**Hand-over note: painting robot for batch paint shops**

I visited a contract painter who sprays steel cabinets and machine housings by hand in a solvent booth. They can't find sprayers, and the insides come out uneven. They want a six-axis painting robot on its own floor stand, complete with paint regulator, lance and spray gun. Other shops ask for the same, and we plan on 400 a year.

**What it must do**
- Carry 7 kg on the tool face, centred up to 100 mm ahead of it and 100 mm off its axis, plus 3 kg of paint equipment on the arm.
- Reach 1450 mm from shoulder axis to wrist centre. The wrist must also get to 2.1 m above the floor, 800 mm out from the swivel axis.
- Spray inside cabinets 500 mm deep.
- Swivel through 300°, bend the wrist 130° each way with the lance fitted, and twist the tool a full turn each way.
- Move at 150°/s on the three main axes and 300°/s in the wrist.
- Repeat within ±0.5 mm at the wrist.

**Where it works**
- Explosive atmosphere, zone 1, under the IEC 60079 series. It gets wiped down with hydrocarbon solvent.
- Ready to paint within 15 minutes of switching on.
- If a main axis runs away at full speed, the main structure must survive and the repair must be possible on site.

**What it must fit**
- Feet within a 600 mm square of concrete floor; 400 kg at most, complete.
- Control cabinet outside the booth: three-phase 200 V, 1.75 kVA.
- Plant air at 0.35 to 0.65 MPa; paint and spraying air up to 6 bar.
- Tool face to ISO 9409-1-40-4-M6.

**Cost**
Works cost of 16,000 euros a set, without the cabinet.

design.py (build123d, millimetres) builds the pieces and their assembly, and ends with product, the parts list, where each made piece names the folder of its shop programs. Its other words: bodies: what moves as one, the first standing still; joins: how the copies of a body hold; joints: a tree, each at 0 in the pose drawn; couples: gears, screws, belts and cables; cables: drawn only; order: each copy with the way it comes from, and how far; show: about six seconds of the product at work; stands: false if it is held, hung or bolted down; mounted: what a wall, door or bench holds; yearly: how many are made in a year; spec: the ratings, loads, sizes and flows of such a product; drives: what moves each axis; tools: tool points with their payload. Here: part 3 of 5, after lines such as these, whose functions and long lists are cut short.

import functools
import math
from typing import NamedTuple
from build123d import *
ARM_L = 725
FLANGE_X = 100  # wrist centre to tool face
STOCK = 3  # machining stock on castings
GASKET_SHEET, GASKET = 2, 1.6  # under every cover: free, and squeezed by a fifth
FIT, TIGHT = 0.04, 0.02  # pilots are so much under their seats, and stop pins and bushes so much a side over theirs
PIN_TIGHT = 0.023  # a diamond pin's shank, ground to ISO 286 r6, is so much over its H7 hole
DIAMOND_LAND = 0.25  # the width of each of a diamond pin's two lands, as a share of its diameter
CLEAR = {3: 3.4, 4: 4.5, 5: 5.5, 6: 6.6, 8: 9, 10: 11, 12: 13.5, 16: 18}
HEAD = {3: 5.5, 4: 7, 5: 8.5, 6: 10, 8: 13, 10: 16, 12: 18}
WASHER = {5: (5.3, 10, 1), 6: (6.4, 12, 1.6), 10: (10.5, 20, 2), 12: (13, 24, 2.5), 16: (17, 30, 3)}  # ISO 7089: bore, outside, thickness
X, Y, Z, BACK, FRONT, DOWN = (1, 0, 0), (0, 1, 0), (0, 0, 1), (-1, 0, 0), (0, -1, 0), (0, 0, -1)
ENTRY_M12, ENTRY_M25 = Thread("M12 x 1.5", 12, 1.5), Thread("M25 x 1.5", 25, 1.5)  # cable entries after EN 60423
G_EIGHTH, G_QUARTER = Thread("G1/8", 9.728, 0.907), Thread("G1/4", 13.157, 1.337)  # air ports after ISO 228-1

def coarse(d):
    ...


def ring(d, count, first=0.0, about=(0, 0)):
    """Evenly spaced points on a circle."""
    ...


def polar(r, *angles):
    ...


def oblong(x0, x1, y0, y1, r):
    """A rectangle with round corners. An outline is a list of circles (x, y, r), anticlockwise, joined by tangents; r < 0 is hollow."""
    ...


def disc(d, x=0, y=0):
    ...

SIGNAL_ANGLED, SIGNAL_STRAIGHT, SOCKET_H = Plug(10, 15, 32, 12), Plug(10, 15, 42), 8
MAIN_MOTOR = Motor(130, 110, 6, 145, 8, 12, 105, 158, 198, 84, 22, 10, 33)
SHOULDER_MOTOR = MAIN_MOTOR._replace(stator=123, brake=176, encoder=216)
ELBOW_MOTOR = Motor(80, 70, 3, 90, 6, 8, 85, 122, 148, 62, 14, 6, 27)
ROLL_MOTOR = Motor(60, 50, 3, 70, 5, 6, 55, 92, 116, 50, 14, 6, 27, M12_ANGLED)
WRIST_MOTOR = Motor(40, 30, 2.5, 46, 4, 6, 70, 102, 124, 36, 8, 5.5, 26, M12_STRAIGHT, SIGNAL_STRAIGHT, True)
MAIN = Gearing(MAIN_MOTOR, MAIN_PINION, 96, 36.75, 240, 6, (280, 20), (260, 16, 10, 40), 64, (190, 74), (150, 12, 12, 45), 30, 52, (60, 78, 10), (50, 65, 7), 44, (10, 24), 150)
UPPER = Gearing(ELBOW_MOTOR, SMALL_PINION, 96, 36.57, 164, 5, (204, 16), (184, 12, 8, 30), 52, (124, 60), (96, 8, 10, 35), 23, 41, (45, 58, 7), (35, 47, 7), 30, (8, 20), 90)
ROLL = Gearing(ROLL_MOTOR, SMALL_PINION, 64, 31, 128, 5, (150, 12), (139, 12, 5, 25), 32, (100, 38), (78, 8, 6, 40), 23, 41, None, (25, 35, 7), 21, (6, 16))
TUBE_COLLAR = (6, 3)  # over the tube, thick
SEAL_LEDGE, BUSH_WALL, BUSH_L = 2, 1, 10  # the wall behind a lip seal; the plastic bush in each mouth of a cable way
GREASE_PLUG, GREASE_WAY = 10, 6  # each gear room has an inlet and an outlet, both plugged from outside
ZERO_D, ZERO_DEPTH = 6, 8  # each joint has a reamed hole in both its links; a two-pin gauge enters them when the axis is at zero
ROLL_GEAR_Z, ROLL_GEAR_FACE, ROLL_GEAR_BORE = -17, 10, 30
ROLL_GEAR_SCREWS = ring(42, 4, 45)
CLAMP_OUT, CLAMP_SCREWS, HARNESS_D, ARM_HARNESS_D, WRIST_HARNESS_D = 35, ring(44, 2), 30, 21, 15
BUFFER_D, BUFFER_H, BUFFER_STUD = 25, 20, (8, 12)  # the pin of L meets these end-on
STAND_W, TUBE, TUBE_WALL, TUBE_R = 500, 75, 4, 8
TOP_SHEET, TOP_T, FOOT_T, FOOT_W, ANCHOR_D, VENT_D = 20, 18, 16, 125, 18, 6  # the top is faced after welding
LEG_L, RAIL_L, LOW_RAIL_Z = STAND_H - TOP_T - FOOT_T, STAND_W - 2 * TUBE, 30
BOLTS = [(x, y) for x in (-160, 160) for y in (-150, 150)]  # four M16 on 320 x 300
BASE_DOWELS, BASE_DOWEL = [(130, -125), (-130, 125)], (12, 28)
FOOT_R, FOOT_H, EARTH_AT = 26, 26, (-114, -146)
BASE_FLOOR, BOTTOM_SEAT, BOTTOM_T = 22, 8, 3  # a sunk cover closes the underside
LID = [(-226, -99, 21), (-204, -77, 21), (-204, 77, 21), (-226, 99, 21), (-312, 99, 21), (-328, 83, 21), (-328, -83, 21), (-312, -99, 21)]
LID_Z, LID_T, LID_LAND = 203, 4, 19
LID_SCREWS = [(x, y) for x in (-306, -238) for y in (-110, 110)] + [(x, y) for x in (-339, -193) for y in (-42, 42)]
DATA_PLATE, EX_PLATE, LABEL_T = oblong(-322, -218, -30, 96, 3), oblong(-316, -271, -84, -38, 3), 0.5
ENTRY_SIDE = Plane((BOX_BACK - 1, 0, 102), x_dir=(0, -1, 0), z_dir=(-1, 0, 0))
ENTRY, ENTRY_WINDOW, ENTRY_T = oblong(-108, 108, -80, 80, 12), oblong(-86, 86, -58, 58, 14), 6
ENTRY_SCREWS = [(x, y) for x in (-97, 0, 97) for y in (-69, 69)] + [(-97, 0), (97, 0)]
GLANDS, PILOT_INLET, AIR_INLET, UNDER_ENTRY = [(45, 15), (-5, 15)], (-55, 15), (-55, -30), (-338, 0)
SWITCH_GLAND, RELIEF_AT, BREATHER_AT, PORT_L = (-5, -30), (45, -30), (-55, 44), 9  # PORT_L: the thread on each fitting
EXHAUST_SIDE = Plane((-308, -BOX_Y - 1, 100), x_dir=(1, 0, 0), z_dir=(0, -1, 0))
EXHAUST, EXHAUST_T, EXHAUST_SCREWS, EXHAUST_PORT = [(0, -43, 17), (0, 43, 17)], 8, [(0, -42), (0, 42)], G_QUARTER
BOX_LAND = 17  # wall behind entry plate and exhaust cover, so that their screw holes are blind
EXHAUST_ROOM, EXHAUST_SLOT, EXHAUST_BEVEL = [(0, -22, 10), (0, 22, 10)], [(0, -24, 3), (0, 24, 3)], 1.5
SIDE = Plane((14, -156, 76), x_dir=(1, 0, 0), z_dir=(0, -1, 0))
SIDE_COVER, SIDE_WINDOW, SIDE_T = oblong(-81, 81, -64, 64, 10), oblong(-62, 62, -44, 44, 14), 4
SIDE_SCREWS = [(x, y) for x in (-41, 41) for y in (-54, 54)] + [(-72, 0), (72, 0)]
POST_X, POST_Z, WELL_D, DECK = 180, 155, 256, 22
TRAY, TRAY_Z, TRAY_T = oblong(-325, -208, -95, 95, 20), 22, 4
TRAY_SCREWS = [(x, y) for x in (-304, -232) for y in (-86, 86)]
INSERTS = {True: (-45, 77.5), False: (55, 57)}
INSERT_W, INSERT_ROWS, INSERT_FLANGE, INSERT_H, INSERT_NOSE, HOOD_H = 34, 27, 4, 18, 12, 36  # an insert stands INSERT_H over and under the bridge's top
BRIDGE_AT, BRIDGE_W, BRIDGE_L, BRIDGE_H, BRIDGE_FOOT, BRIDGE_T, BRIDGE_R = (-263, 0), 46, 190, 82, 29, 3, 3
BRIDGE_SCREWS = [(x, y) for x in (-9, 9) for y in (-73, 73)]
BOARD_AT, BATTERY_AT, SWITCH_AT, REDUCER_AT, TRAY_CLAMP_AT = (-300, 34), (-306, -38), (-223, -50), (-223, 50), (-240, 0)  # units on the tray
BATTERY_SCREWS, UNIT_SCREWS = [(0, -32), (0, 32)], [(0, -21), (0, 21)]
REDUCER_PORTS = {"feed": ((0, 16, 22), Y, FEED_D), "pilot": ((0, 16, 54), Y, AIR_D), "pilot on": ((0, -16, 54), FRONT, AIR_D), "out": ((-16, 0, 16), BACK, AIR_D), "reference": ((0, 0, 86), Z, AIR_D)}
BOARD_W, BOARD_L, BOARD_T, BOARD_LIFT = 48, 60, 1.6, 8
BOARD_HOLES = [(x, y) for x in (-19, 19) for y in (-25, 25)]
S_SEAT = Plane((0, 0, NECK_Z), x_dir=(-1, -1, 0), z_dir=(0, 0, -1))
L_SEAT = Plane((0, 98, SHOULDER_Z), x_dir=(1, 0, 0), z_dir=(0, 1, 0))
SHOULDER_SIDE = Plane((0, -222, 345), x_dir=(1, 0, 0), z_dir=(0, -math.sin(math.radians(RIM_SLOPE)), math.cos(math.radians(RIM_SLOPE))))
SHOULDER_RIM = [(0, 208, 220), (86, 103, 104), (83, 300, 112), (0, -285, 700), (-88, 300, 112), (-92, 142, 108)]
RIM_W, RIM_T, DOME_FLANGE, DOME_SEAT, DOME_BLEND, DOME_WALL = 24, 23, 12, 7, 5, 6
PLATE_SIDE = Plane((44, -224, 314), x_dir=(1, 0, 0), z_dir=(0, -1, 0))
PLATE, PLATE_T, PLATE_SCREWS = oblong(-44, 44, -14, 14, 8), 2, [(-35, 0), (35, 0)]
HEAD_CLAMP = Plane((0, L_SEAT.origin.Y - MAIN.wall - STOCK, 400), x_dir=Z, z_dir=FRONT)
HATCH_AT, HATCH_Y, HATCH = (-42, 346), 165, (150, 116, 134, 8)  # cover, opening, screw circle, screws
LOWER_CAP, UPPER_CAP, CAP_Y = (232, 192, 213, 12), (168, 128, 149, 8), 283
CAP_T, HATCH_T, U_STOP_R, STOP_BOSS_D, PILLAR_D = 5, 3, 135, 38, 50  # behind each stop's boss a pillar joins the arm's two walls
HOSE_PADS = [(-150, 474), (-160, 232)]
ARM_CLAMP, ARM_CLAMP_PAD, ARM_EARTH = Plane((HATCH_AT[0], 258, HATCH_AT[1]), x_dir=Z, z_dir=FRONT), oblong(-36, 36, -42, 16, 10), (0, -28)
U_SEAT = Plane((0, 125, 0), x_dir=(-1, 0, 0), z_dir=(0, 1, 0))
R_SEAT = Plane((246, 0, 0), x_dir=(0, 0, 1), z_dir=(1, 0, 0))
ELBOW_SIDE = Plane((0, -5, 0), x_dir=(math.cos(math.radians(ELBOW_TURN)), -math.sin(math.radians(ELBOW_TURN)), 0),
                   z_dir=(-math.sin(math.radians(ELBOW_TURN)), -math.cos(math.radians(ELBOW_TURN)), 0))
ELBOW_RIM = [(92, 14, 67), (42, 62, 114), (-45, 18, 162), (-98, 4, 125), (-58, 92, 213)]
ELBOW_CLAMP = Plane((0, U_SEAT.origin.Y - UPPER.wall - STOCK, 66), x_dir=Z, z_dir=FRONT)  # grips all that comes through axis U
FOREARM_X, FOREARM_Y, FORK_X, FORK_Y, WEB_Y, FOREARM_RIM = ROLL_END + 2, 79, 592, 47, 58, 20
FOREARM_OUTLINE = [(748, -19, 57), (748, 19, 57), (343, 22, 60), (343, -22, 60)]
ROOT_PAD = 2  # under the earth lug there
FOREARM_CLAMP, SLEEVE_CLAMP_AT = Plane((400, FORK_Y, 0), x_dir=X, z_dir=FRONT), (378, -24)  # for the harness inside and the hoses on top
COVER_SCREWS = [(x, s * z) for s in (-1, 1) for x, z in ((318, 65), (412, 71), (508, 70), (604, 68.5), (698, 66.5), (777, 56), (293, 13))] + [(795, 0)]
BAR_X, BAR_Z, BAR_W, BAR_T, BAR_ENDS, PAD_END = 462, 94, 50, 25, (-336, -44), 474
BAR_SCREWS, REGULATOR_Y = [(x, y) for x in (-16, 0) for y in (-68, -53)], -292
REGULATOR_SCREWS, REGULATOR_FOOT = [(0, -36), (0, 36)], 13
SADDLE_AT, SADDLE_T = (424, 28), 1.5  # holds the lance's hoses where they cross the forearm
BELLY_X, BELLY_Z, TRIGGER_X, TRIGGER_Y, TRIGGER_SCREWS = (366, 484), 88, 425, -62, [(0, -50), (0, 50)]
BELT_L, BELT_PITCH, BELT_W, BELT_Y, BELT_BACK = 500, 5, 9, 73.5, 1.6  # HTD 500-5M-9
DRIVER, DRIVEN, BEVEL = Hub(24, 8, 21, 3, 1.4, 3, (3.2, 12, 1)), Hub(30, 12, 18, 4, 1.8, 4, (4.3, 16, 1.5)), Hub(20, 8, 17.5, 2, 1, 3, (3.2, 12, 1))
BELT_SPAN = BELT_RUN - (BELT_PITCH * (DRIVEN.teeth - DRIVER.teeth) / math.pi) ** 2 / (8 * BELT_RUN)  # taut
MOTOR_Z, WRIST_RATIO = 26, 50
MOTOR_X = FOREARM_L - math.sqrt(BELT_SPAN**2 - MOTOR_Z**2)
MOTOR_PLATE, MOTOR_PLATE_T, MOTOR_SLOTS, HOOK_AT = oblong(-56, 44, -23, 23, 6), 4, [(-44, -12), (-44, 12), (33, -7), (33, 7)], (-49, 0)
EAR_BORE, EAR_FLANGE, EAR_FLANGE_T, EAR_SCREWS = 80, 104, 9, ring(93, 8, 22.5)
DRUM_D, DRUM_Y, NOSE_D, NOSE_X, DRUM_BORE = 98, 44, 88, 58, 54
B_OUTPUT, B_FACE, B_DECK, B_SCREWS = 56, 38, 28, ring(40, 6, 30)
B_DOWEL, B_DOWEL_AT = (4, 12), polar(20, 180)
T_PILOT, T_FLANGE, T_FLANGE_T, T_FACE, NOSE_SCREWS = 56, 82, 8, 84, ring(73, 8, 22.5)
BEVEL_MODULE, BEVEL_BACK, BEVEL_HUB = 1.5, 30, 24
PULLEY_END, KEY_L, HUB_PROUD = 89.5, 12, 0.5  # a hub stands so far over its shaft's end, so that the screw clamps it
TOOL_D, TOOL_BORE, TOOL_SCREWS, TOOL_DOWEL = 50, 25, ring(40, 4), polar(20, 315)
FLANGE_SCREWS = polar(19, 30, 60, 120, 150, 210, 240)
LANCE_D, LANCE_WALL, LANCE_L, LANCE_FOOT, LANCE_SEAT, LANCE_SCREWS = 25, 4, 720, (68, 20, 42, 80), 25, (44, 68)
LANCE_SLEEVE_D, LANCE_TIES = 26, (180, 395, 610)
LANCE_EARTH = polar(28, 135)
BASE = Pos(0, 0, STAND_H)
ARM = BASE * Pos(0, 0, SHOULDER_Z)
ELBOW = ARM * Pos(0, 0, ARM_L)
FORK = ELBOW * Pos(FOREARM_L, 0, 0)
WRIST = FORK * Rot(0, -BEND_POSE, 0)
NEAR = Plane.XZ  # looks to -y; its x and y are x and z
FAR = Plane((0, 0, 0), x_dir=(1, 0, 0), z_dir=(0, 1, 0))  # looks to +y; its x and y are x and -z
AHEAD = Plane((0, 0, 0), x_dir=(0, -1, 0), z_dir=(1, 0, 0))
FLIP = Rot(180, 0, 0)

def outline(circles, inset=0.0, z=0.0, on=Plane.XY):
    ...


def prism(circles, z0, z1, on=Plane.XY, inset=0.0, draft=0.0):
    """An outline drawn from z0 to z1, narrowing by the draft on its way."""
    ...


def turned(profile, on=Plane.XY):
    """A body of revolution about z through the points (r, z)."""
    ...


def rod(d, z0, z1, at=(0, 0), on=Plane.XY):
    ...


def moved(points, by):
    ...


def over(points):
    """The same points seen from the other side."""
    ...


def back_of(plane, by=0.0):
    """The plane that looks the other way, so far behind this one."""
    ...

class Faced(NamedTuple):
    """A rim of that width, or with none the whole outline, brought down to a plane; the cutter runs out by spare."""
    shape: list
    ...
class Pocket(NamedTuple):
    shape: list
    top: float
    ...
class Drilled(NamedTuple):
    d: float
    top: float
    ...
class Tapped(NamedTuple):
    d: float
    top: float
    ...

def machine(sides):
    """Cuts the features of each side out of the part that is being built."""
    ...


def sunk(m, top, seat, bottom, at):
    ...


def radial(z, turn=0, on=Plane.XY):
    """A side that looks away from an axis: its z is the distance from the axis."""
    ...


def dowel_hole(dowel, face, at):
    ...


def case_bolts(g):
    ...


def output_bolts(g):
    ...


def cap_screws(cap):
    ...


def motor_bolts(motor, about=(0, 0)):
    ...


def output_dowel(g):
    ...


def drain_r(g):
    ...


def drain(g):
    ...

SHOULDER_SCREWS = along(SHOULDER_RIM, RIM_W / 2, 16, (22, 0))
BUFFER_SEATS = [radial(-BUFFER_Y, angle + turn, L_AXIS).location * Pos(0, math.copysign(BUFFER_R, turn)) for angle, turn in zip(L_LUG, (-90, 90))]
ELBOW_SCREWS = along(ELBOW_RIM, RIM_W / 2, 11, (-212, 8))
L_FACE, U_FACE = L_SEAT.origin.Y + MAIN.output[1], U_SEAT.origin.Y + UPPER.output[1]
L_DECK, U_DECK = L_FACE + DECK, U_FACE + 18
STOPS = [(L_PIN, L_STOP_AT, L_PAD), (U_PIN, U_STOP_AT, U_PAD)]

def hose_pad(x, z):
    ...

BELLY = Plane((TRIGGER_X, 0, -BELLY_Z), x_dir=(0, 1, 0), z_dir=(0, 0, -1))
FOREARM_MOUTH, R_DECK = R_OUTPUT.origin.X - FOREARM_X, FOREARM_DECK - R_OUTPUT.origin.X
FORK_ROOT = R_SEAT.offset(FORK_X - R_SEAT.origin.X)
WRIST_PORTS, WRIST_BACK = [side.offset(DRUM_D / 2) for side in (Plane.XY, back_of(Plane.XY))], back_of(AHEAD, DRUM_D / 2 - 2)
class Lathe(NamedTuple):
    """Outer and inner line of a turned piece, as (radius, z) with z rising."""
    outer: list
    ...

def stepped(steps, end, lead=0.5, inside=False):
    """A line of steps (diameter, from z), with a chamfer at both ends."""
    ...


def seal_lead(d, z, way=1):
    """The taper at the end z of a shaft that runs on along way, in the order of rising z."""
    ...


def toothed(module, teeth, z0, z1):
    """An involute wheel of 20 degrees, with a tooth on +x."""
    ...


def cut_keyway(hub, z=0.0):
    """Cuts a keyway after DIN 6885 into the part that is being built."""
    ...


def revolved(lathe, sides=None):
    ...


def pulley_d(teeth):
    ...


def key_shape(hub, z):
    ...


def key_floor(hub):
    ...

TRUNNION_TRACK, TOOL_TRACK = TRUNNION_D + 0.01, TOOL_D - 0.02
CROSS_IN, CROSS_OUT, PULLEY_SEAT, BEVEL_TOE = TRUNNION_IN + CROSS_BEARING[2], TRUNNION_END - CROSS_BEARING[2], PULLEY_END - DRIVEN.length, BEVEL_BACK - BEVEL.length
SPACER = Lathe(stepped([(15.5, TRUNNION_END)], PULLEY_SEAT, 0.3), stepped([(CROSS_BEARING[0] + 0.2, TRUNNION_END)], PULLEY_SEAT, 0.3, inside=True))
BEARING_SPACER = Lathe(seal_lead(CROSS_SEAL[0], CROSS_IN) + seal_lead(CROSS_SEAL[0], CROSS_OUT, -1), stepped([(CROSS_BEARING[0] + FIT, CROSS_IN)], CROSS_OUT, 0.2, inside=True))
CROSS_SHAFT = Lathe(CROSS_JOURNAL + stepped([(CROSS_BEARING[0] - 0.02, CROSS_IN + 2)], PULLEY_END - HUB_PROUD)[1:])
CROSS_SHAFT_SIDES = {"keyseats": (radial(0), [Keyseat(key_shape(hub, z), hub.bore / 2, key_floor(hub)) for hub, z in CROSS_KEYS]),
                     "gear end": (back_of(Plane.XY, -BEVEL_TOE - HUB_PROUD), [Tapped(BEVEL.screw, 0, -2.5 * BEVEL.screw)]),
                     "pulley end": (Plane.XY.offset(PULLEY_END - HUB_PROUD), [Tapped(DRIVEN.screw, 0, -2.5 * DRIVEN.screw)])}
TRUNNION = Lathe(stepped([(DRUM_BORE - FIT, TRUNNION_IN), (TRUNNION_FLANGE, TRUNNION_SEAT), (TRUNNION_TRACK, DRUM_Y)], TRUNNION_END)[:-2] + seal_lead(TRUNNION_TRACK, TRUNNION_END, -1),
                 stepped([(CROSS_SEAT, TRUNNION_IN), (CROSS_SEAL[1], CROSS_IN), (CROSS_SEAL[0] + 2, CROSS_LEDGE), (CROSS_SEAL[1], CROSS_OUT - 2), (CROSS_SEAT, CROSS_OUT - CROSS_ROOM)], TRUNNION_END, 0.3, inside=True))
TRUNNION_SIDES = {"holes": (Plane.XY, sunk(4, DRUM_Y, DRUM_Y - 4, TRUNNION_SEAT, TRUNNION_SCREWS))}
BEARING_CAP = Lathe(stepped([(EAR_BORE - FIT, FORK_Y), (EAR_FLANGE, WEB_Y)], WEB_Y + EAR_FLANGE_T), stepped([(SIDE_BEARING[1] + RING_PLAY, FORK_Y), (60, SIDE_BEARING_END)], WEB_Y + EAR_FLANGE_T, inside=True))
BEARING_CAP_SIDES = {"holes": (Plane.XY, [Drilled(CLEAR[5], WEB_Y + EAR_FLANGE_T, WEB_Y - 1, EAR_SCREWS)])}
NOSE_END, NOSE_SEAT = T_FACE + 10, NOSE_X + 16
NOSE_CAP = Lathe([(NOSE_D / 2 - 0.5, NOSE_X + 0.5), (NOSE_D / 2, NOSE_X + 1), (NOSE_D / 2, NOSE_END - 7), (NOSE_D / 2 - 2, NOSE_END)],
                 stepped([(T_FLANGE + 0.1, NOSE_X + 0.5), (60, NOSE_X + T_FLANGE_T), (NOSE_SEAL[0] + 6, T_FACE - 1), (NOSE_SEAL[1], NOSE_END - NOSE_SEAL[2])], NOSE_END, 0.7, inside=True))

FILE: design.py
NOSE_CAP_SIDES = {"holes": (Plane.XY, [*sunk(4, NOSE_END, NOSE_SEAT, NOSE_X + T_FLANGE_T, NOSE_SCREWS),
                                       Drilled(ZERO_D, NOSE_END, NOSE_END - ZERO_DEPTH, polar(37, 315), True)])}  # beside the tool's dowel when T is at zero
FLANGE_STEPS = stepped([(20 - FIT, T_FACE - 3), (TOOL_TRACK, T_FACE)], FLANGE_X)
TOOL_FLANGE = Lathe(FLANGE_STEPS[:3] + seal_lead(TOOL_TRACK, T_FACE) + FLANGE_STEPS[4:],
                    [(0, FLANGE_X - 6), (TOOL_BORE / 2, FLANGE_X - 6), (TOOL_BORE / 2, FLANGE_X - 0.5), (TOOL_BORE / 2 + 0.5, FLANGE_X)])

TOOL_FLANGE_SIDES = {"face": (Plane.XY, [*sunk(4, FLANGE_X, FLANGE_X - 5, T_FACE, FLANGE_SCREWS), Tapped(6, FLANGE_X, FLANGE_X - 10, TOOL_SCREWS), Drilled(6, FLANGE_X, FLANGE_X - 8, TOOL_DOWEL, True)])}
LANCE_HOLDER = Lathe([(TOOL_BORE / 2 - 0.5, -4), ((TOOL_BORE - FIT) / 2, -3.5), ((TOOL_BORE - FIT) / 2, 0), (LANCE_FOOT[0] / 2, 0), (LANCE_FOOT[0] / 2, LANCE_FOOT[1]),
                      (LANCE_FOOT[2] / 2, LANCE_FOOT[1]), (LANCE_FOOT[2] / 2 - 2, LANCE_FOOT[3])],
                     [(0, LANCE_SEAT), (LANCE_D / 2 + 0.05, LANCE_SEAT), (LANCE_D / 2 + 0.05, LANCE_FOOT[3] - 0.6), (LANCE_D / 2 + 0.65, LANCE_FOOT[3])])
LANCE_HOLDER_SIDES = {"holes": (Plane.XY, sunk(6, LANCE_FOOT[3], 8, 0, TOOL_SCREWS))}
LANCE_JIG = {z: (radial(z, 45), [Tapped(6, LANCE_FOOT[2] / 2, 10)]) for z in LANCE_SCREWS} | {
    "dowel": (back_of(Plane.XY), [Drilled(6.1, 0, -7, over(TOOL_DOWEL))]), "earth": (Plane.XY.offset(LANCE_FOOT[1]), [Tapped(6, 0, -11, LANCE_EARTH)])}


def make_pulley_spacer():
    return revolved(SPACER)


def make_bearing_spacer():
    return revolved(BEARING_SPACER)


def make_cross_shaft():
    return revolved(CROSS_SHAFT, CROSS_SHAFT_SIDES)


def make_trunnion():
    return revolved(TRUNNION, TRUNNION_SIDES)


def make_bearing_cap():
    return revolved(BEARING_CAP, BEARING_CAP_SIDES)


def make_nose_cap():
    return revolved(NOSE_CAP, NOSE_CAP_SIDES)


def make_tool_flange():
    with BuildPart() as part:
        add(turned([(0, T_FACE - 3), *TOOL_FLANGE.outer, *TOOL_FLANGE.inner[::-1]]))
        machine(TOOL_FLANGE_SIDES)
    return part.part


def make_lance_holder():
    with BuildPart() as part:
        add(turned([(0, -4), *LANCE_HOLDER.outer, *LANCE_HOLDER.inner[::-1]]))
        machine(LANCE_HOLDER_SIDES | LANCE_JIG)
    return part.part


# ================================================================ plates and gaskets
class Plate(NamedTuple):
    shape: list
    thickness: float
    windows: list = ()
    threads: list = ()  # (thread, points)


def holes(d, points):
    return [disc(d, *p) for p in points]


def shrunk(shape, by):
    return [(x, y, r - by) for x, y, r in shape]


def gasket(shape, width, m, screws):
    return Plate(shrunk(shape, 0.5), GASKET_SHEET, [*holes(m + 1, screws), shrunk(shape, width)])


def round_cover(cap, thickness, m):
    return Plate(disc(cap[0]), thickness, holes(CLEAR[m], cap_screws(cap)))


def round_gasket(cap, m):
    return gasket(disc(cap[0]), (cap[0] - cap[1]) / 2, m, cap_screws(cap))


TRAY_M4 = [p for screws, at in ((BATTERY_SCREWS, BATTERY_AT), (UNIT_SCREWS, SWITCH_AT), (UNIT_SCREWS, REDUCER_AT)) for p in moved(screws, at)]
STAND_PLAN = oblong(-STAND_W / 2, STAND_W / 2, -STAND_W / 2, STAND_W / 2, TUBE_R)
STAND_SIDES = {"top": (Plane.XY, [Faced(STAND_PLAN, TOP_SHEET, TOP_T), dowel_hole(BASE_DOWEL, TOP_T, BASE_DOWELS)]), "bolts": (Plane.XY, [Tapped(16, TOP_T, -4, BOLTS)])}
PLATES = {
    "stand_top": Plate(STAND_PLAN, TOP_SHEET),
    "stand_foot": Plate(oblong(0, FOOT_W, 0, FOOT_W, TUBE_R), FOOT_T, holes(ANCHOR_D, [(FOOT_W - 24, FOOT_W - 24), (TUBE / 2, TUBE / 2)])),
    "box_lid": Plate(LID, LID_T, holes(CLEAR[6], LID_SCREWS)),
    "lid_gasket": gasket(LID, LID_LAND, 6, LID_SCREWS),
    "data_plate": Plate(DATA_PLATE, LABEL_T),
    "ex_plate": Plate(EX_PLATE, LABEL_T),
    "entry_plate": Plate(ENTRY, ENTRY_T, holes(CLEAR[6], ENTRY_SCREWS),
                         [(ENTRY_M25, [*GLANDS, RELIEF_AT]), (ENTRY_M12, [SWITCH_GLAND]), (G_QUARTER, [AIR_INLET]), (G_EIGHTH, [PILOT_INLET, BREATHER_AT])]),
    "entry_gasket": Plate(shrunk(ENTRY, 0.5), GASKET_SHEET, [*holes(7, ENTRY_SCREWS), ENTRY_WINDOW]),
    "side_cover": Plate(SIDE_COVER, SIDE_T, holes(CLEAR[5], SIDE_SCREWS)),
    "side_gasket": Plate(shrunk(SIDE_COVER, 0.5), GASKET_SHEET, [*holes(6, SIDE_SCREWS), SIDE_WINDOW]),
    "tray": Plate(TRAY, TRAY_T, holes(CLEAR[5], TRAY_SCREWS), [(coarse(6), moved(CLAMP_SCREWS, TRAY_CLAMP_AT)), (coarse(4), TRAY_M4 + moved(BRIDGE_SCREWS, BRIDGE_AT)), (coarse(3), moved(BOARD_HOLES, BOARD_AT))]),
    "shoulder_gasket": gasket(SHOULDER_RIM, RIM_W, 6, SHOULDER_SCREWS),
    "elbow_gasket": gasket(ELBOW_RIM, RIM_W, 6, ELBOW_SCREWS),
    "forearm_gasket": gasket(FOREARM_OUTLINE, FOREARM_RIM, 5, COVER_SCREWS),
    "rating_plate": Plate(PLATE, PLATE_T, holes(CLEAR[4], PLATE_SCREWS)),
    "round_cover": round_cover(HATCH, HATCH_T, 4),
    "round_gasket": round_gasket(HATCH, 4),
    "lower_cap": round_cover(LOWER_CAP, CAP_T, 5),
    "bottom_cover": round_cover(LOWER_CAP, BOTTOM_T, 5),
    "lower_gasket": round_gasket(LOWER_CAP, 5),
    "upper_cap": round_cover(UPPER_CAP, CAP_T, 5),
    "upper_gasket": round_gasket(UPPER_CAP, 5),
    # A spring balance in the hook's hole pulls the belt taut, and the slots let the plate follow; the front screws lie between the belt's strands.
    "motor_plate": Plate(MOTOR_PLATE, MOTOR_PLATE_T, [disc(WRIST_MOTOR.spigot + 0.3), *holes(CLEAR[4], [*motor_bolts(WRIST_MOTOR), HOOK_AT]),
                                                      *([(x - 2, y, CLEAR[5] / 2), (x + 2, y, CLEAR[5] / 2)] for x, y in MOTOR_SLOTS)]),
}


def plate(name):
    p = PLATES[name]
    with BuildPart() as part:
        with BuildSketch():
            add(Face(outline(p.shape)))
            for window in p.windows:
                add(Face(outline(window)), mode=Mode.SUBTRACT)
            for thread, points in p.threads:
                with Locations(*points):
                    Circle(thread.d / 2, mode=Mode.SUBTRACT)
        extrude(amount=p.thickness)
    return part.part


def make_stand_top():
    with BuildPart() as part:
        add(plate("stand_top"))
        machine(STAND_SIDES)
    return part.part


def make_stand_foot():
    return plate("stand_foot")


def make_box_lid():
    return plate("box_lid")


def make_lid_gasket():
    return plate("lid_gasket")


def make_data_plate():
    return plate("data_plate")


def make_ex_plate():
    return plate("ex_plate")


def make_entry_plate():
    return plate("entry_plate")


def make_entry_gasket():
    return plate("entry_gasket")


def make_side_cover():
    return plate("side_cover")


def make_side_gasket():
    return plate("side_gasket")


def make_tray():
    return plate("tray")


def make_shoulder_gasket():
    return plate("shoulder_gasket")


def make_elbow_gasket():
    return plate("elbow_gasket")


def make_forearm_gasket():
    return plate("forearm_gasket")


def make_rating_plate():
    return plate("rating_plate")


def make_round_cover():
    return plate("round_cover")


def make_round_gasket():
    return plate("round_gasket")


def make_lower_cap():
    return plate("lower_cap")


def make_bottom_cover():
    return plate("bottom_cover")


def make_lower_gasket():
    return plate("lower_gasket")


def make_upper_cap():
    return plate("upper_cap")


def make_upper_gasket():
    return plate("upper_gasket")


def make_motor_plate():
    return plate("motor_plate")


def insert_screws(size):
    return [(x * INSERT_ROWS / 2, y * size[1] / 2) for x in (-1, 1) for y in (-1, 1)]


def insert_plan(size, y=0):
    """A connector insert's body, between its screws."""
    half = size[1] / 2 - 4.5
    return oblong(-INSERT_W / 2, INSERT_W / 2, y - half, y + half, 3)


BRIDGE_WINDOWS = [shrunk(insert_plan(size, size[0]), -0.5) for size in INSERTS.values()]
BRIDGE_SIDES = {"top": (Plane.XY.offset(BRIDGE_H), [Tapped(3, 0, -BRIDGE_T - 2, [p for size in INSERTS.values() for p in moved(insert_screws(size), (0, size[0]))])]),
                "feet": (back_of(Plane.XY), [Drilled(CLEAR[4], 0, -BRIDGE_T - 1, BRIDGE_SCREWS)])}


def make_socket_bridge():
    """A strip bent to a U with its feet turned in; the driver reaches their screws through the windows."""
    with BuildPart() as part:
        with BuildSketch(Plane.YZ):
            with Locations((0, BRIDGE_H / 2)):
                RectangleRounded(BRIDGE_L, BRIDGE_H, BRIDGE_R + BRIDGE_T)
                RectangleRounded(BRIDGE_L - 2 * BRIDGE_T, BRIDGE_H - 2 * BRIDGE_T, BRIDGE_R, mode=Mode.SUBTRACT)
            Rectangle(BRIDGE_L - 2 * BRIDGE_FOOT, 4 * BRIDGE_T, mode=Mode.SUBTRACT)
        extrude(amount=BRIDGE_W / 2, both=True)
        add([prism(window, BRIDGE_H - BRIDGE_T, BRIDGE_H) for window in BRIDGE_WINDOWS], mode=Mode.SUBTRACT)
        machine(BRIDGE_SIDES)
    return part.part


EXHAUST_SIDES = {"inside": (back_of(Plane.XY), [Pocket(EXHAUST_ROOM, 0, -5), Pocket(EXHAUST_SLOT, -5, -EXHAUST_T - 0.5), Drilled(CLEAR[5], 0, -EXHAUST_T - 1, EXHAUST_SCREWS)])}


def make_exhaust_cover():
    """The purge air leaves through its slot."""
    with BuildPart() as part:
        add(prism(EXHAUST, 0, EXHAUST_T))
        chamfer(part.edges().group_by(Axis.Z)[-1], EXHAUST_BEVEL)
        machine(EXHAUST_SIDES)
    return part.part


def make_battery_board():
    with BuildPart() as part:
        with BuildSketch():
            Rectangle(BOARD_W, BOARD_L)
            with Locations(*BOARD_HOLES):
                Circle(1.6, mode=Mode.SUBTRACT)
        extrude(amount=BOARD_T)
    return part.part


# ================================================================ sawn pieces
def square_tube(length):
    with BuildPart() as part:
        with BuildSketch():
            RectangleRounded(TUBE, TUBE, TUBE_R)
            RectangleRounded(TUBE - 2 * TUBE_WALL, TUBE - 2 * TUBE_WALL, TUBE_R - TUBE_WALL, mode=Mode.SUBTRACT)
        extrude(amount=length)
    return part.part


def make_stand_leg():
    return square_tube(LEG_L)


RAIL_SIDES = {"vent": (radial(RAIL_L / 2), [Drilled(VENT_D, TUBE / 2, TUBE / 2 - TUBE_WALL - 1)])}
BAR_SIDES = {"top": (Plane.XY.offset(BAR_T), [Drilled(CLEAR[6], 0, -BAR_T - 1, BAR_SCREWS), Tapped(5, 0, -14, moved(REGULATOR_SCREWS, (0, REGULATOR_Y)))])}


def make_stand_rail():
    with BuildPart() as part:
        add(square_tube(RAIL_L))
        machine(RAIL_SIDES)
    return part.part


def make_valve_bar():
    with BuildPart() as part:
        with Locations((0, BAR_ENDS[0], 0)):
            Box(BAR_W, BAR_ENDS[1] - BAR_ENDS[0], BAR_T, align=(Align.CENTER, Align.MIN, Align.MIN))
        machine(BAR_SIDES)
    return part.part


def make_lance():
    with BuildPart() as part:
        with BuildSketch():
            Circle(LANCE_D / 2)
            Circle(LANCE_D / 2 - LANCE_WALL, mode=Mode.SUBTRACT)
        extrude(amount=LANCE_L)
    return part.part


def hexagon(across, z0, z1):
    return Solid.extrude(Face(Wire.make_polygon([(x, y, z0) for x, y in ring(across / math.cos(math.pi / 6), 6)])), (0, 0, z1 - z0))


def body_of(*solids, less=()):
    with BuildPart() as part:
        add(list(solids))
        if less:
            add(list(less), mode=Mode.SUBTRACT)
    return part.part


def annulus(bore, outside, z0, z1):
    return turned([(bore / 2, z0), (outside / 2, z0), (outside / 2, z1), (bore / 2, z1)])


def washer(size):
    return body_of(annulus(*size[:2], 0, size[2]))


@functools.cache
def standard(name):
    """A screw, pin or washer by its name, such as ISO4762 M6x20."""
    kind, size = name.split()
    d, *length = (int(n) for n in size.lstrip("M").split("x"))
    if kind == "ISO7089":
        return washer(WASHER[d])
    shank = rod(d, -length[0], 0)
    return {"ISO4762": lambda: body_of(shank, rod(HEAD[d], 0, d), less=[hexagon(0.78 * d, 0.45 * d, d)]),
            "ISO7380": lambda: body_of(shank, turned([(0, 0), (0.95 * d, 0), (0.86 * d, 0.22 * d), (0.39 * d, 0.55 * d), (0, 0.55 * d)]), less=[hexagon(0.6 * d, 0.2 * d, d)]),
            "ISO4017": lambda: body_of(shank, hexagon(1.5 * d, 0, 0.625 * d)),
            "ISO4026": lambda: body_of(shank, less=[hexagon(d / 2, -0.39 * length[0], 0)]),
            "ISO2338": lambda: body_of(rod(d, 0, length[0]))}[kind]()


def diamond_pin(d, length):
    """The round shank lies under z = 0. The head bears on two lands at +y and -y, and leaves its hole free along x."""
    r, shank, land, half = (d - FIT) / 2, (d + PIN_TIGHT) / 2, DIAMOND_LAND * d / 2, length / 2
    reach = math.sqrt(r**2 - land**2)
    side = [(land, -r - 1), (land, -reach), (0.8 * r, 0), (land, reach), (land, r + 1)]
    with BuildPart() as part:
        with BuildSketch():
            Polygon(*side, *((-x, -y) for x, y in side), align=None)
        extrude(amount=half)
        add(turned([(0, 0), (r, 0), (r, half - 1.5), (r - 0.6, half), (0, half)]), mode=Mode.INTERSECT)
        add(turned([(0, -half), (shank - 0.4, -half), (shank, 1 - half), (shank, 0), (0, 0)]))
    return part.part


def bearing_ring(size, outer):
    bore, outside, width = size
    race = bore + 0.32 * (outside - bore)
    return body_of(annulus(race + 0.1, outside, 0, width) if outer else annulus(bore, race, 0, width))


def lip_seal(size):
    r, out, width = size[0] / 2 - 0.35, size[1] / 2, size[2]
    t = min(1.5, (out - r) / 4)
    return body_of(turned([(out, 0), (out, width), (out - t, width), (out - t, t), (r + t + 0.7, t), (r + t + 0.7, width - 1), (r, width - 1), (r, width - 3), (r + 0.8, 0)]))


def bush(g):
    """Lines a mouth of the cable way, so that the harness turns on plastic; its flange lies on z = 0."""
    r = g.tube_bore / 2
    return body_of(turned([(r - BUSH_WALL, -BUSH_L), (r - 0.3, -BUSH_L), (r + TIGHT, 1 - BUSH_L), (r + TIGHT, 0), (r + 2, 0), (r + 2, 2), (r + 0.8, 2), (r - 0.5, 1.3), (r - BUSH_WALL, 0)]))


def motor_body(m, z0, z1):
    """The housing's section: a square with its corners cut back for the screws."""
    flat, corner = m.square / 2 - 1, m.square * 0.52 if m.tapped else min(m.circle / 2 - HEAD[m.screw] / 2 - 1.5, m.square * 0.55)
    return Solid.make_box(2 * flat, 2 * flat, z1 - z0, Plane((-flat, -flat, z0))) & Rot(0, 0, 45) * Solid.make_box(2 * corner, 2 * corner, z1 - z0, Plane((-corner, -corner, z0)))


def socket_at(m, power):
    """The mouth of a motor's power or encoder socket; the lead leaves along its x."""
    out, z = (m.square / 2 - 1, (m.stator + m.brake) / 2) if power else (m.cap / 2, (m.brake + m.encoder) / 2)
    return Plane((0, -out - SOCKET_H, -z), x_dir=(-1, 0, 0), z_dir=(0, -1, 0)).location


def plug_nose(d):
    return rod(d, -6, 0).fuse(Solid.make_box(d / 2 + 1, 2, 6, Plane((0, -1, -6))))


def with_socket(m, power, solid, room):
    d, mouth = (m.power if power else m.signal).nose, socket_at(m, power)
    return body_of(solid, mouth * rod(d + 5, -SOCKET_H - 3, 0), less=[*room, mouth * plug_nose(d)])


def plug(p):
    """Coupling nut, shell and cable gland."""
    tail = Plane((0, 0, p.rise), z_dir=X if p.rise else Z)
    elbow = [rod(p.body - 1, 0, p.rise + p.body / 2)] if p.rise else []
    return body_of(plug_nose(p.nose), rod(p.body, 0, p.body / 4), *elbow, rod(p.body - 2, 0, p.length - 10, on=tail), rod(p.body - 5, 0, p.length, on=tail))


def stator(m):
    half, journal = m.square / 2, m.shaft + 4.1
    bolts = [rod(m.screw if m.tapped else CLEAR[m.screw], -m.flange - 3 * m.tapped, 0, p) for p in motor_bolts(m)]
    return body_of(prism(oblong(-half, half, -half, half, m.square / 9), -m.flange, 0), rod(m.spigot - FIT, 0, m.lip), motor_body(m, -m.stator, -m.flange),
                   less=[rod(journal, -m.stator, m.lip), rod(m.square / 2 + 1, 8 - m.stator, -m.flange - 6), *bolts])


def fitted_key(hub, z0, z1):
    """The key that a bought shaft comes with."""
    return Solid.make_box(hub.bore / 2 + hub.key_depth - 0.3, hub.key, z1 - z0, Plane((0, -hub.key / 2, z0)))


def end_thread(hub, end, way):
    return rod(hub.screw, end, end + way * 2.5 * hub.screw)


def parallel_key(hub, z):
    return body_of(prism(key_shape(hub, z), key_floor(hub), key_floor(hub) + hub.key, radial(0)))


def rotor(m, hub):
    """Shaft, magnets, brake disc and encoder disc; the shaft has a key and an end thread."""
    return body_of(rod(m.shaft + 4, -m.encoder + 8, m.shoulder), rod(m.shaft, m.shoulder, m.tip), rod(m.square / 2, 10 - m.stator, -m.flange - 8),
                   rod(m.square * 0.66, -m.stator - 10, -m.stator - 6), rod(m.cap - 12, -m.brake - 7, -m.brake - 5), fitted_key(hub, m.shoulder + 2, m.tip - 2), less=[end_thread(hub, m.tip, -1)])


def brake(m):
    return with_socket(m, True, motor_body(m, -m.brake, -m.stator), [rod(m.shaft + 5, -m.brake, -m.stator), rod(m.square * 0.66 + 2, -m.stator - 10.3, -m.stator - 5.7)])


def encoder(m):
    return with_socket(m, False, turned([(0, -m.encoder), (m.cap / 2 - 3, -m.encoder), (m.cap / 2, 3 - m.encoder), (m.cap / 2, -m.brake), (0, -m.brake)]), [rod(m.cap - 8, 4 - m.encoder, -m.brake)])


def cycloid_sizes(g):
    """Radius of the main bearings' seats, their width, and where the discs start and end."""
    width = round(g.case_end / 5)
    return g.body / 2 - 10, width, 2 + width, g.case_end - 10 - width


def cycloid_case(g):
    (seat, _, z0, z1), r, (flange, thick) = cycloid_sizes(g), g.body / 2, g.flange
    profile = [(seat, 1 - g.pilot), (r - 0.6, 1 - g.pilot), (r - FIT / 2, 1.6 - g.pilot), (r - FIT / 2, 0), (flange / 2, 0), (flange / 2, thick), (r, thick), (r, g.case_end), (seat, g.case_end),
               (seat, z1), (seat - 3, z1), (seat - 3, z0), (seat, z0)]
    return body_of(turned(profile), less=[rod(CLEAR[g.bolts[2]], 0, thick, p) for p in case_bolts(g)])


def cycloid_pins(g):
    """Three crank shafts and three posts tie the carrier's two halves through the discs."""
    return ring(g.output[0] * 0.72, 6), g.output[0] / 7


def collar_seat(g):
    return rod(g.seal[0] + TUBE_COLLAR[0] + 0.4, g.output[1] - TUBE_COLLAR[1], g.output[1])


def dowel_room(dowel, face, at):
    return rod(dowel[0] + 0.02, face - dowel[1] / 2 - 1, face, *at)


def cycloid_carrier(g):
    (_, _, z0, z1), (d, face), (pins, pin) = cycloid_sizes(g), g.output, cycloid_pins(g)
    return body_of(annulus(g.bearing[0] + 0.1, d - FIT, 2, z0), annulus(g.seal[0], d - FIT, z1, face), *(rod(pin, z0, z1, p) for p in pins),
                   less=[collar_seat(g), dowel_room(g.dowel, face, output_dowel(g)), rod(GREASE_WAY, z1, face, *drain(g)), rod(GREASE_WAY, 0, z0, *polar(-drain_r(g), g.drain)),
                         *(rod(g.output_bolts[2], face - 2 * g.output_bolts[2], face, p) for p in output_bolts(g))])


def cycloid_disc(g):
    """Its lobes aren't drawn."""
    (seat, _, z0, z1), (pins, pin) = cycloid_sizes(g), cycloid_pins(g)
    return body_of(rod(2 * seat - 9, z0 + 0.5, (z0 + z1) / 2 - 0.25, (1.2, 0)),
                   less=[rod(g.bearing[0] + 5, z0, z1), *(rod(pin, z0, z1, p) for p in pins), *(rod(2 * GREASE_WAY, z0, z1, p) for p in ring(2 * drain_r(g), 6, g.drain))])


def cycloid_bearing(g):
    seat, width, _, _ = cycloid_sizes(g)
    return body_of(annulus(g.output[0] + 0.06, 2 * seat, 0, width))


def cycloid_seal(g):
    return lip_seal((g.output[0], 2 * cycloid_sizes(g)[0], 8))


def centre_gear(g):
    """The hollow input gear, whose second toothing drives the cranks."""
    front = -g.pilot - 2
    return body_of(toothed(g.pinion.module, g.teeth, front - g.pinion.face + 2, front), rod(g.bearing[0], -g.chamber - g.bearing[2], cycloid_sizes(g)[2]), rod(g.bearing[0] + 5, -g.chamber, front),
                   less=[rod(g.seal[0] + 2, -g.wall, g.case_end)])


def roll_case():
    """With the flexspline and the crossed-roller bearing's outer ring."""
    r, seat, (flange, thick) = ROLL.body / 2, ROLL.output[0] / 2 + 0.03, ROLL.flange
    profile = [(27, 1 - ROLL.pilot), (r - FIT / 2, 1 - ROLL.pilot), (r - FIT / 2, 0), (flange / 2, 0), (flange / 2, thick), (r - 2, thick), (r - 2, ROLL.case_end), (seat, ROLL.case_end),
               (seat, 2), (41.3, 2), (41.3, 21), (40, 21), (40, 2), (27, 2)]
    return body_of(turned(profile), less=[rod(CLEAR[ROLL.bolts[2]], 0, thick, p) for p in case_bolts(ROLL)])


def roll_output():
    """Circular spline and inner ring."""
    d, face = ROLL.output
    return body_of(annulus(ROLL.seal[0], d - FIT, 6, face),
                   less=[rod(83, 6, 22), collar_seat(ROLL), dowel_room(ROLL.dowel, face, output_dowel(ROLL)), *(rod(ROLL.output_bolts[2], face - 14, face, p) for p in output_bolts(ROLL))])


def roll_wave():
    back = ROLL_GEAR_Z + ROLL_GEAR_FACE
    return body_of(rod(ROLL_GEAR_BORE - FIT, ROLL_GEAR_Z + 2, back), rod(53.9, back, 3), rod(36, 3, 12), rod(79.8, 12, 21), less=[rod(ROLL.seal[0] + 2, -20, 30), *(rod(4, back, 3, p) for p in ROLL_GEAR_SCREWS)])


# The wrist's strain-wave units: z = 0 is the face that the flange lies on, and the output looks to +z.
B_REACH, T_REACH = WEB_Y - B_FACE, T_FACE - NOSE_X


def bend_case():
    return body_of(rod(EAR_FLANGE, -EAR_FLANGE_T, 0), rod(EAR_BORE - FIT, 0, WEB_Y - FORK_Y), rod(56, -12, 0),
                   less=[rod(B_OUTPUT + 0.06, -8, 20), rod(16.1, -12, 0), *(rod(CLEAR[5], -EAR_FLANGE_T, 0, p) for p in EAR_SCREWS)])


def bend_output():
    return body_of(rod(B_OUTPUT - FIT, -7, B_REACH), less=[rod(52, -7, 4), rod(GREASE_WAY, 0, B_REACH), dowel_room(B_DOWEL, B_REACH, B_DOWEL_AT), *(rod(5, B_REACH - 13, B_REACH, p) for p in B_SCREWS)])


def bend_wave():
    end, seat = WEB_Y - PULLEY_END + HUB_PROUD, WEB_Y - PULLEY_SEAT
    return body_of(rod(DRIVEN.bore, end, 0), rod(16, seat, 0), rod(51.8, -6, 1), fitted_key(DRIVEN, end + 2, seat - 2), less=[end_thread(DRIVEN, end, 1)])


def twist_case():
    return body_of(rod(T_FLANGE, 0, T_FLANGE_T), rod(T_PILOT - FIT, -12, 0), rod(59, 0, T_REACH - 3),
                   less=[rod(50.06, -6, T_REACH), rod(12.1, -12, 0), *(rod(GREASE_WAY, -12, 0, p) for p in ring(28, 2, 90)), *(rod(CLEAR[4], 0, T_FLANGE_T, p) for p in NOSE_SCREWS)])


def twist_output():
    return body_of(rod(50 - FIT, -5, T_REACH), less=[rod(46, -5, 10), rod(20, T_REACH - 4, T_REACH), *(rod(4, T_REACH - 12, T_REACH, p) for p in FLANGE_SCREWS)])


def twist_wave():
    end, back = BEVEL_TOE + HUB_PROUD - NOSE_X, BEVEL_BACK - NOSE_X
    return body_of(rod(BEVEL.bore, end, 0), rod(12, back, 0), rod(45.8, -4, 3), fitted_key(BEVEL, end + 2, back - 2), less=[end_thread(BEVEL, end, 1)])

def mitre_gear():
    """Its pitch cone's tip is the origin, and a tooth lies on +x."""
    m, cone, toe, s = BEVEL_MODULE, BEVEL_MODULE * BEVEL.teeth / math.sqrt(2), 0.7, math.sqrt(0.5)
    involute = lambda r: math.tan(a := math.acos(min(cone * math.cos(math.radians(20)) / r, 1))) - a
    half = lambda h: (cone + h) * ((math.pi / 4 - 0.06) * m / cone + involute(cone) - involute(cone + h))
    heights = [-1.6 * m, -0.6 * m, 0, 0.5 * m, 0.92 * m]
    heel = [Vector((cone + h) * s, way * half(h), (cone - h) * s) for way, run in ((-1, heights), (1, heights[::-1])) for h in run]
    tooth = Solid.make_loft([Wire.make_polygon([p * k for p in heel]) for k in (toe, 1)], ruled=True)
    r, z = (cone - 1.25 * m) * s, (cone + 1.25 * m) * s
    blank = turned([(0, BEVEL_TOE), (r * toe - 1, BEVEL_TOE), (r * toe, z * toe), (r, z), (BEVEL_HUB / 2, z + r - BEVEL_HUB / 2), (BEVEL_HUB / 2, BEVEL_BACK), (0, BEVEL_BACK)])
    with BuildPart() as part:
        add([blank, *(Rot(0, 0, 360 * k / BEVEL.teeth) * tooth for k in range(BEVEL.teeth))])
        add(rod(BEVEL.bore, 0, BEVEL_BACK), mode=Mode.SUBTRACT)
        cut_keyway(BEVEL, BEVEL_TOE)
    return part.part


def belt():
    """Its teeth aren't drawn."""
    wheels = [(0, 0, pulley_d(DRIVER.teeth) / 2), (BELT_SPAN, 0, pulley_d(DRIVEN.teeth) / 2)]
    return body_of(prism(wheels, 0, BELT_W, inset=-BELT_BACK), less=[prism(wheels, 0, BELT_W)])


def pin_sleeve(pin):
    bore, r = pin.neck / 2 + 0.05, pin.sleeve / 2
    return body_of(turned([(bore + 1, -pin.sunk), (r, -pin.sunk), (r, pin.out - 1), (r - 1, pin.out), (bore, pin.out), (bore, 2 - pin.sunk)]))


def stop_buffer():
    r = BUFFER_D / 2
    return body_of(turned([(0, 0), (r, 0), (r, BUFFER_H - 2), (r - 2, BUFFER_H), (0, BUFFER_H)]), rod(BUFFER_STUD[0], -BUFFER_STUD[1], 0))


def fitting(thread, across, length, bore):
    """A gland, air fitting or plug: the thread points to -z."""
    nut = [turned([(0, 6), (across / 2 - 1, 6), (across / 2 - 1, length - 4), (across / 2 - 4, length), (0, length)]), hexagon(across, 11, 20)] if length > 20 else []
    return body_of(rod(thread.d, -PORT_L, 0), hexagon(across, 0, 6), *nut, less=[rod(bore, -PORT_L, length)] if bore else [])


def footed(screws, foot, *solids):
    """A unit on a foot with two holes."""
    reach = screws[1][1] + 5
    return body_of(prism(oblong(-foot / 2, foot / 2, -reach, reach, 3), 0, 4), *solids, less=[rod(CLEAR[4], 0, 4, p) for p in screws])


def insert_nose(size):
    """One corner is cut off, as the key."""
    x, y, _ = insert_plan(size)[1]
    return prism(insert_plan(size), -INSERT_NOSE, 0, inset=2).cut(rod(10, -INSERT_NOSE, 0, (x, y)))


def socket_block(size):
    """The leads' crimp contacts latch into it from below; they aren't drawn."""
    half = size[1] / 2 + 3.5
    return body_of(prism(insert_plan(size), -INSERT_H, INSERT_H), prism(oblong(-INSERT_W / 2, INSERT_W / 2, -half, half, 2), 0, INSERT_FLANGE),
                   less=[Pos(0, 0, INSERT_H) * insert_nose(size), *(rod(CLEAR[3], 0, INSERT_FLANGE, p) for p in insert_screws(size))])


def base_plug(size):
    """The mating insert in its shell, with a latch on each long side and the cable's neck on top."""
    latches = [prism(oblong(x - 2, x + 2, -9, 9, 1), 0, 20) for x in (-INSERT_W / 2, INSERT_W / 2)]
    return body_of(insert_nose(size), prism(insert_plan(size), 0, HOOD_H - 8), rod(20, 0, HOOD_H), *latches)


def battery():
    return footed(BATTERY_SCREWS, 36, *(rod(17, -25, 25, (x, 11), NEAR) for x in (-8.3, 8.3)))


def pressure_switch():
    return footed(UNIT_SCREWS, 28, prism(oblong(-14, 14, -14, 14, 3), 0, 34), rod(22, 34, 46))


def purge_reducer():
    """Its bonnet is sealed from the enclosure, and takes the booth's pressure through the port on top."""
    collars = [rod(d + 5, -3, 0, on=Plane(mouth, z_dir=out)) for mouth, out, d in REDUCER_PORTS.values()]
    return footed(UNIT_SCREWS, 28, prism(oblong(-14, 14, -14, 14, 3), 0, 64), rod(26, 64, 84), *collars)


def exhaust_valve():
    """Its outlet is the thread, which points to -z; the flow switch is the box on its side."""
    return body_of(rod(EXHAUST_PORT.d, -PORT_L, 0), hexagon(22, 0, 8), rod(32, 8, 52), prism(oblong(-9, 9, 0, 22, 2), 14, 44), less=[rod(8, -PORT_L, 52)])


def relief_valve():
    """Its thread points to -z; the spring and disc behind its side holes aren't drawn."""
    return body_of(rod(ENTRY_M25.d, -PORT_L, 0), hexagon(30, 0, 8), rod(30, 8, 30), less=[rod(18, -PORT_L, 22), *(rod(8, -15, 15, on=radial(17, turn)) for turn in (0, 90))])


TRIGGER_PORTS = {"supply": (26, -30, 16), "pilot": (26, -14, 16), "out": (26, 8, 16)}


def trigger_valve():
    ports = [rod(10, -8, 0, on=Plane(p, z_dir=X)) for p in TRIGGER_PORTS.values()]
    return footed(TRIGGER_SCREWS, 40, prism(oblong(-20, 20, -42, 42, 5), 0, 24), rod(22, 24, 34, (0, -20)), rod(22, 24, 30, (0, 20)), *ports)


def standoff():
    return body_of(hexagon(5.5, 0, BOARD_LIFT), rod(3, -TRAY_T, 0), less=[rod(3, 1.5, BOARD_LIFT)])


def earth_lug():
    return body_of(prism([(0, 0, 6), (0, -15, 3)], 0, 1), less=[rod(6.4, 0, 1)])


def hose_clamp(d):
    """Closed; its hinge, latch and cushion are left out"""
    across = Plane((0, 0, CLAMP_OUT), x_dir=(0, 1, 0), z_dir=(1, 0, 0))
    return body_of(prism(oblong(-32, 32, -12, 12, 6), 0, 8), prism(oblong(-9, 9, -9, 9, 2), 0, CLAMP_OUT), rod(d + 12, -9.5, 9.5, on=across),
                   less=[rod(d + 1, -10, 10, on=across), *(rod(CLEAR[6], 0, 8, p) for p in CLAMP_SCREWS)])


def saddle():
    """The hose runs through it along y."""
    r = LANCE_SLEEVE_D / 2
    arch = [(0, -r, r), (0, r, r)]
    return body_of(prism(oblong(-29, 29, -7, 7, 3), 0, SADDLE_T), prism(arch, -7, 7, NEAR, -SADDLE_T),
                   less=[prism(arch, -8, 8, NEAR), rod(4 * r, -3 * r, 0), *(rod(CLEAR[6], 0, SADDLE_T, p) for p in CLAMP_SCREWS)])


REGULATOR_PORT, REGULATOR_PILOT = (44, 46), (16, 85)  # from its axis, height


def regulator():
    bonnet = turned([(0, 34), (20, 34), (20, 38), (30, 38), (30, 54), (26, 56), (22, 68), (12, 76), (5, 77), (5, 90), (0, 90)])
    ports = radial(REGULATOR_PORT[1])
    return body_of(prism(oblong(-23, 23, -42, 52, 3), 0, REGULATOR_FOOT), prism(oblong(-22, 22, -19, 19, 3), 0, 34), bonnet, rod(11, 0, 21, on=radial(23, -90)),
                   rod(17, -REGULATOR_PORT[0], REGULATOR_PORT[0], on=ports), *(ports * hexagon(19, z, z + 10) for z in (-REGULATOR_PORT[0], REGULATOR_PORT[0] - 10)),
                   rod(8, 0, REGULATOR_PILOT[0], on=radial(REGULATOR_PILOT[1])), less=[radial(23, -90) * hexagon(5, 17, 21), *(rod(CLEAR[5], 0, REGULATOR_FOOT, p) for p in REGULATOR_SCREWS)])


GUN_SOCKET, GUN_BEND, GUN_PORTS = 30, 45, {"paint": (-12, -29), "air": (2, -29), "trigger": (13, -29)}


def spray_gun():
    """z = 0 is the end of the lance; the air cap with its two horns looks ahead and aside, away from the inlets, and T turns it to each wall of a cabinet."""
    head = Pos(0, 0, 30) * Rot(-GUN_BEND, 0, 0) * Pos(0, 0, -25)
    cap = head * turned([(0, 25), (14, 25), (14, 52), (18.5, 52), (18.5, 64), (13, 66), (9, 70), (0, 70)])
    horns = [head * prism(oblong(-4, 4, y - 3, y + 3, 2), 62, 79, draft=4) for y in (-12, 12)]
    inlets = [prism(oblong(-20, 20, -37, -15, 4), 8, 30), *(rod(d, 0, 8, p) for d, p in zip((13, 11, 9), GUN_PORTS.values()))]
    return body_of(prism(oblong(-21, 21, -21, 21, 6), -GUN_SOCKET, 44), cap, *horns, *inlets, less=[rod(LANCE_D + 0.1, -GUN_SOCKET, 0), head * rod(2, 60, 70), rod(6, 0, 22, on=radial(-GUN_SOCKET / 2))])


# ================================================================ places
S, L, U, R = BASE * S_SEAT.location, BASE * L_SEAT.location, ELBOW * U_SEAT.location, ELBOW * R_SEAT.location
DRIVES = {"S": (S, MAIN), "L": (L, MAIN), "U": (U, UPPER), "R": (R, ROLL)}
B_SIDE, T_SIDE = ELBOW * FAR.location, ELBOW * NEAR.location
B_CASE, B_OUT = (link * back_of(FAR, -WEB_Y).location for link in (FORK, WRIST))
T_CASE, NOSE = WRIST * AHEAD.location * Pos(0, 0, NOSE_X), WRIST * AHEAD.location
EAR, DRUM = FORK * NEAR.location, WRIST * NEAR.location
CROSS = DRUM * Rot(0, 0, 180 / BEVEL.teeth)
TOOL = NOSE * Pos(0, 0, FLANGE_X)
GUN = TOOL * Pos(0, 0, LANCE_SEAT + LANCE_L)
BAR, SADDLE = ELBOW * Pos(BAR_X, 0, BAR_Z), ELBOW * Pos(*SADDLE_AT, BAR_Z)
REGULATOR = BAR * Pos(0, REGULATOR_Y, BAR_T)
SHOULDER, ELBOW_AT = BASE * SHOULDER_SIDE.location, ELBOW * ELBOW_SIDE.location
ENTRY_AT, EXHAUST_AT, SIDE_AT, PLATE_AT = (BASE * side.location for side in (ENTRY_SIDE, EXHAUST_SIDE, SIDE, PLATE_SIDE))
TRIGGER = ELBOW * BELLY.location * Pos(TRIGGER_Y, 0)
ON_TRAY, ON_LID = BASE * Pos(0, 0, TRAY_Z + TRAY_T), BASE * Pos(0, 0, LID_Z)
HATCH_SIDE = ARM * NEAR.location * Pos(*HATCH_AT, -HATCH_Y)
LOWER_SIDE, UPPER_SIDE = (ARM * FAR.location * Pos(0, -z, CAP_Y) for z in (0, ARM_L))
CLAMP, SLEEVE_CLAMP = ARM * hose_pad(*HOSE_PADS[0]).location, ELBOW * Pos(*SLEEVE_CLAMP_AT, BAR_Z)
HARNESS_CLAMPS = {"base": ON_TRAY * Pos(*TRAY_CLAMP_AT), "head": BASE * HEAD_CLAMP.location, "lower arm": ARM * ARM_CLAMP.location,
                  "elbow": ELBOW * ELBOW_CLAMP.location, "forearm": ELBOW * FOREARM_CLAMP.location}
ROOT = ELBOW * FORK_ROOT.location
EARTHS = {"base": BASE * Pos(*EARTH_AT, FOOT_H + 2), "lower arm": HARNESS_CLAMPS["lower arm"] * Pos(*ARM_EARTH) * Rot(0, 0, -90), "forearm": ROOT * Pos(0, 0, ROOT_PAD) * Rot(0, 0, 90),
          "wrist": WRIST * WRIST_BACK.location, "flange": TOOL * Pos(*LANCE_EARTH[0], LANCE_FOOT[1]) * Rot(0, 0, 135)}
BOTTOM, EXHAUST_INSIDE = BASE * Pos(0, 0, BOTTOM_SEAT) * FLIP, EXHAUST_AT * Pos(0, 0, -BOX_LAND) * Rot(0, 180, 0)
POST, SHOULDER_PIN, ELBOW_PIN = BASE * Pos(POST_X, 0, POST_Z), *(ARM * NEAR.location * Pos(*p, -pad) for _, p, pad in STOPS)
BUFFERS, ON_ENTRY = [BASE * seat for seat in BUFFER_SEATS], ENTRY_AT * Pos(0, 0, GASKET + ENTRY_T)
LINK_DECKS = {"S": DECK + STOCK, "L": DECK + 2, "U": U_DECK + 2 - U_FACE, "R": R_DECK}
MOUTHS = {axis: [seat * Pos(0, 0, -g.wall) * FLIP, seat * Pos(0, 0, g.output[1] + LINK_DECKS[axis])] for axis, (seat, g) in DRIVES.items()}
SIDES, QUARTERS = (B_SIDE, T_SIDE), [Rot(0, 0, 90 * k) for k in range(4)]
MOTOR_SEATS = {axis: seat * Pos(g.offset, 0, -g.wall) for axis, (seat, g) in DRIVES.items()} | {axis: side * Pos(MOTOR_X, -MOTOR_Z, WEB_Y) for axis, side in zip("BT", SIDES)}
MOTORS = dict(zip("SLURBT", (MAIN_MOTOR, SHOULDER_MOTOR, ELBOW_MOTOR, ROLL_MOTOR, WRIST_MOTOR, WRIST_MOTOR)))
STATORS = {axis: seat * Rot(0, 0, {"U": 180, "R": 90, "B": -90, "T": -90}.get(axis, 0)) for axis, seat in MOTOR_SEATS.items()}
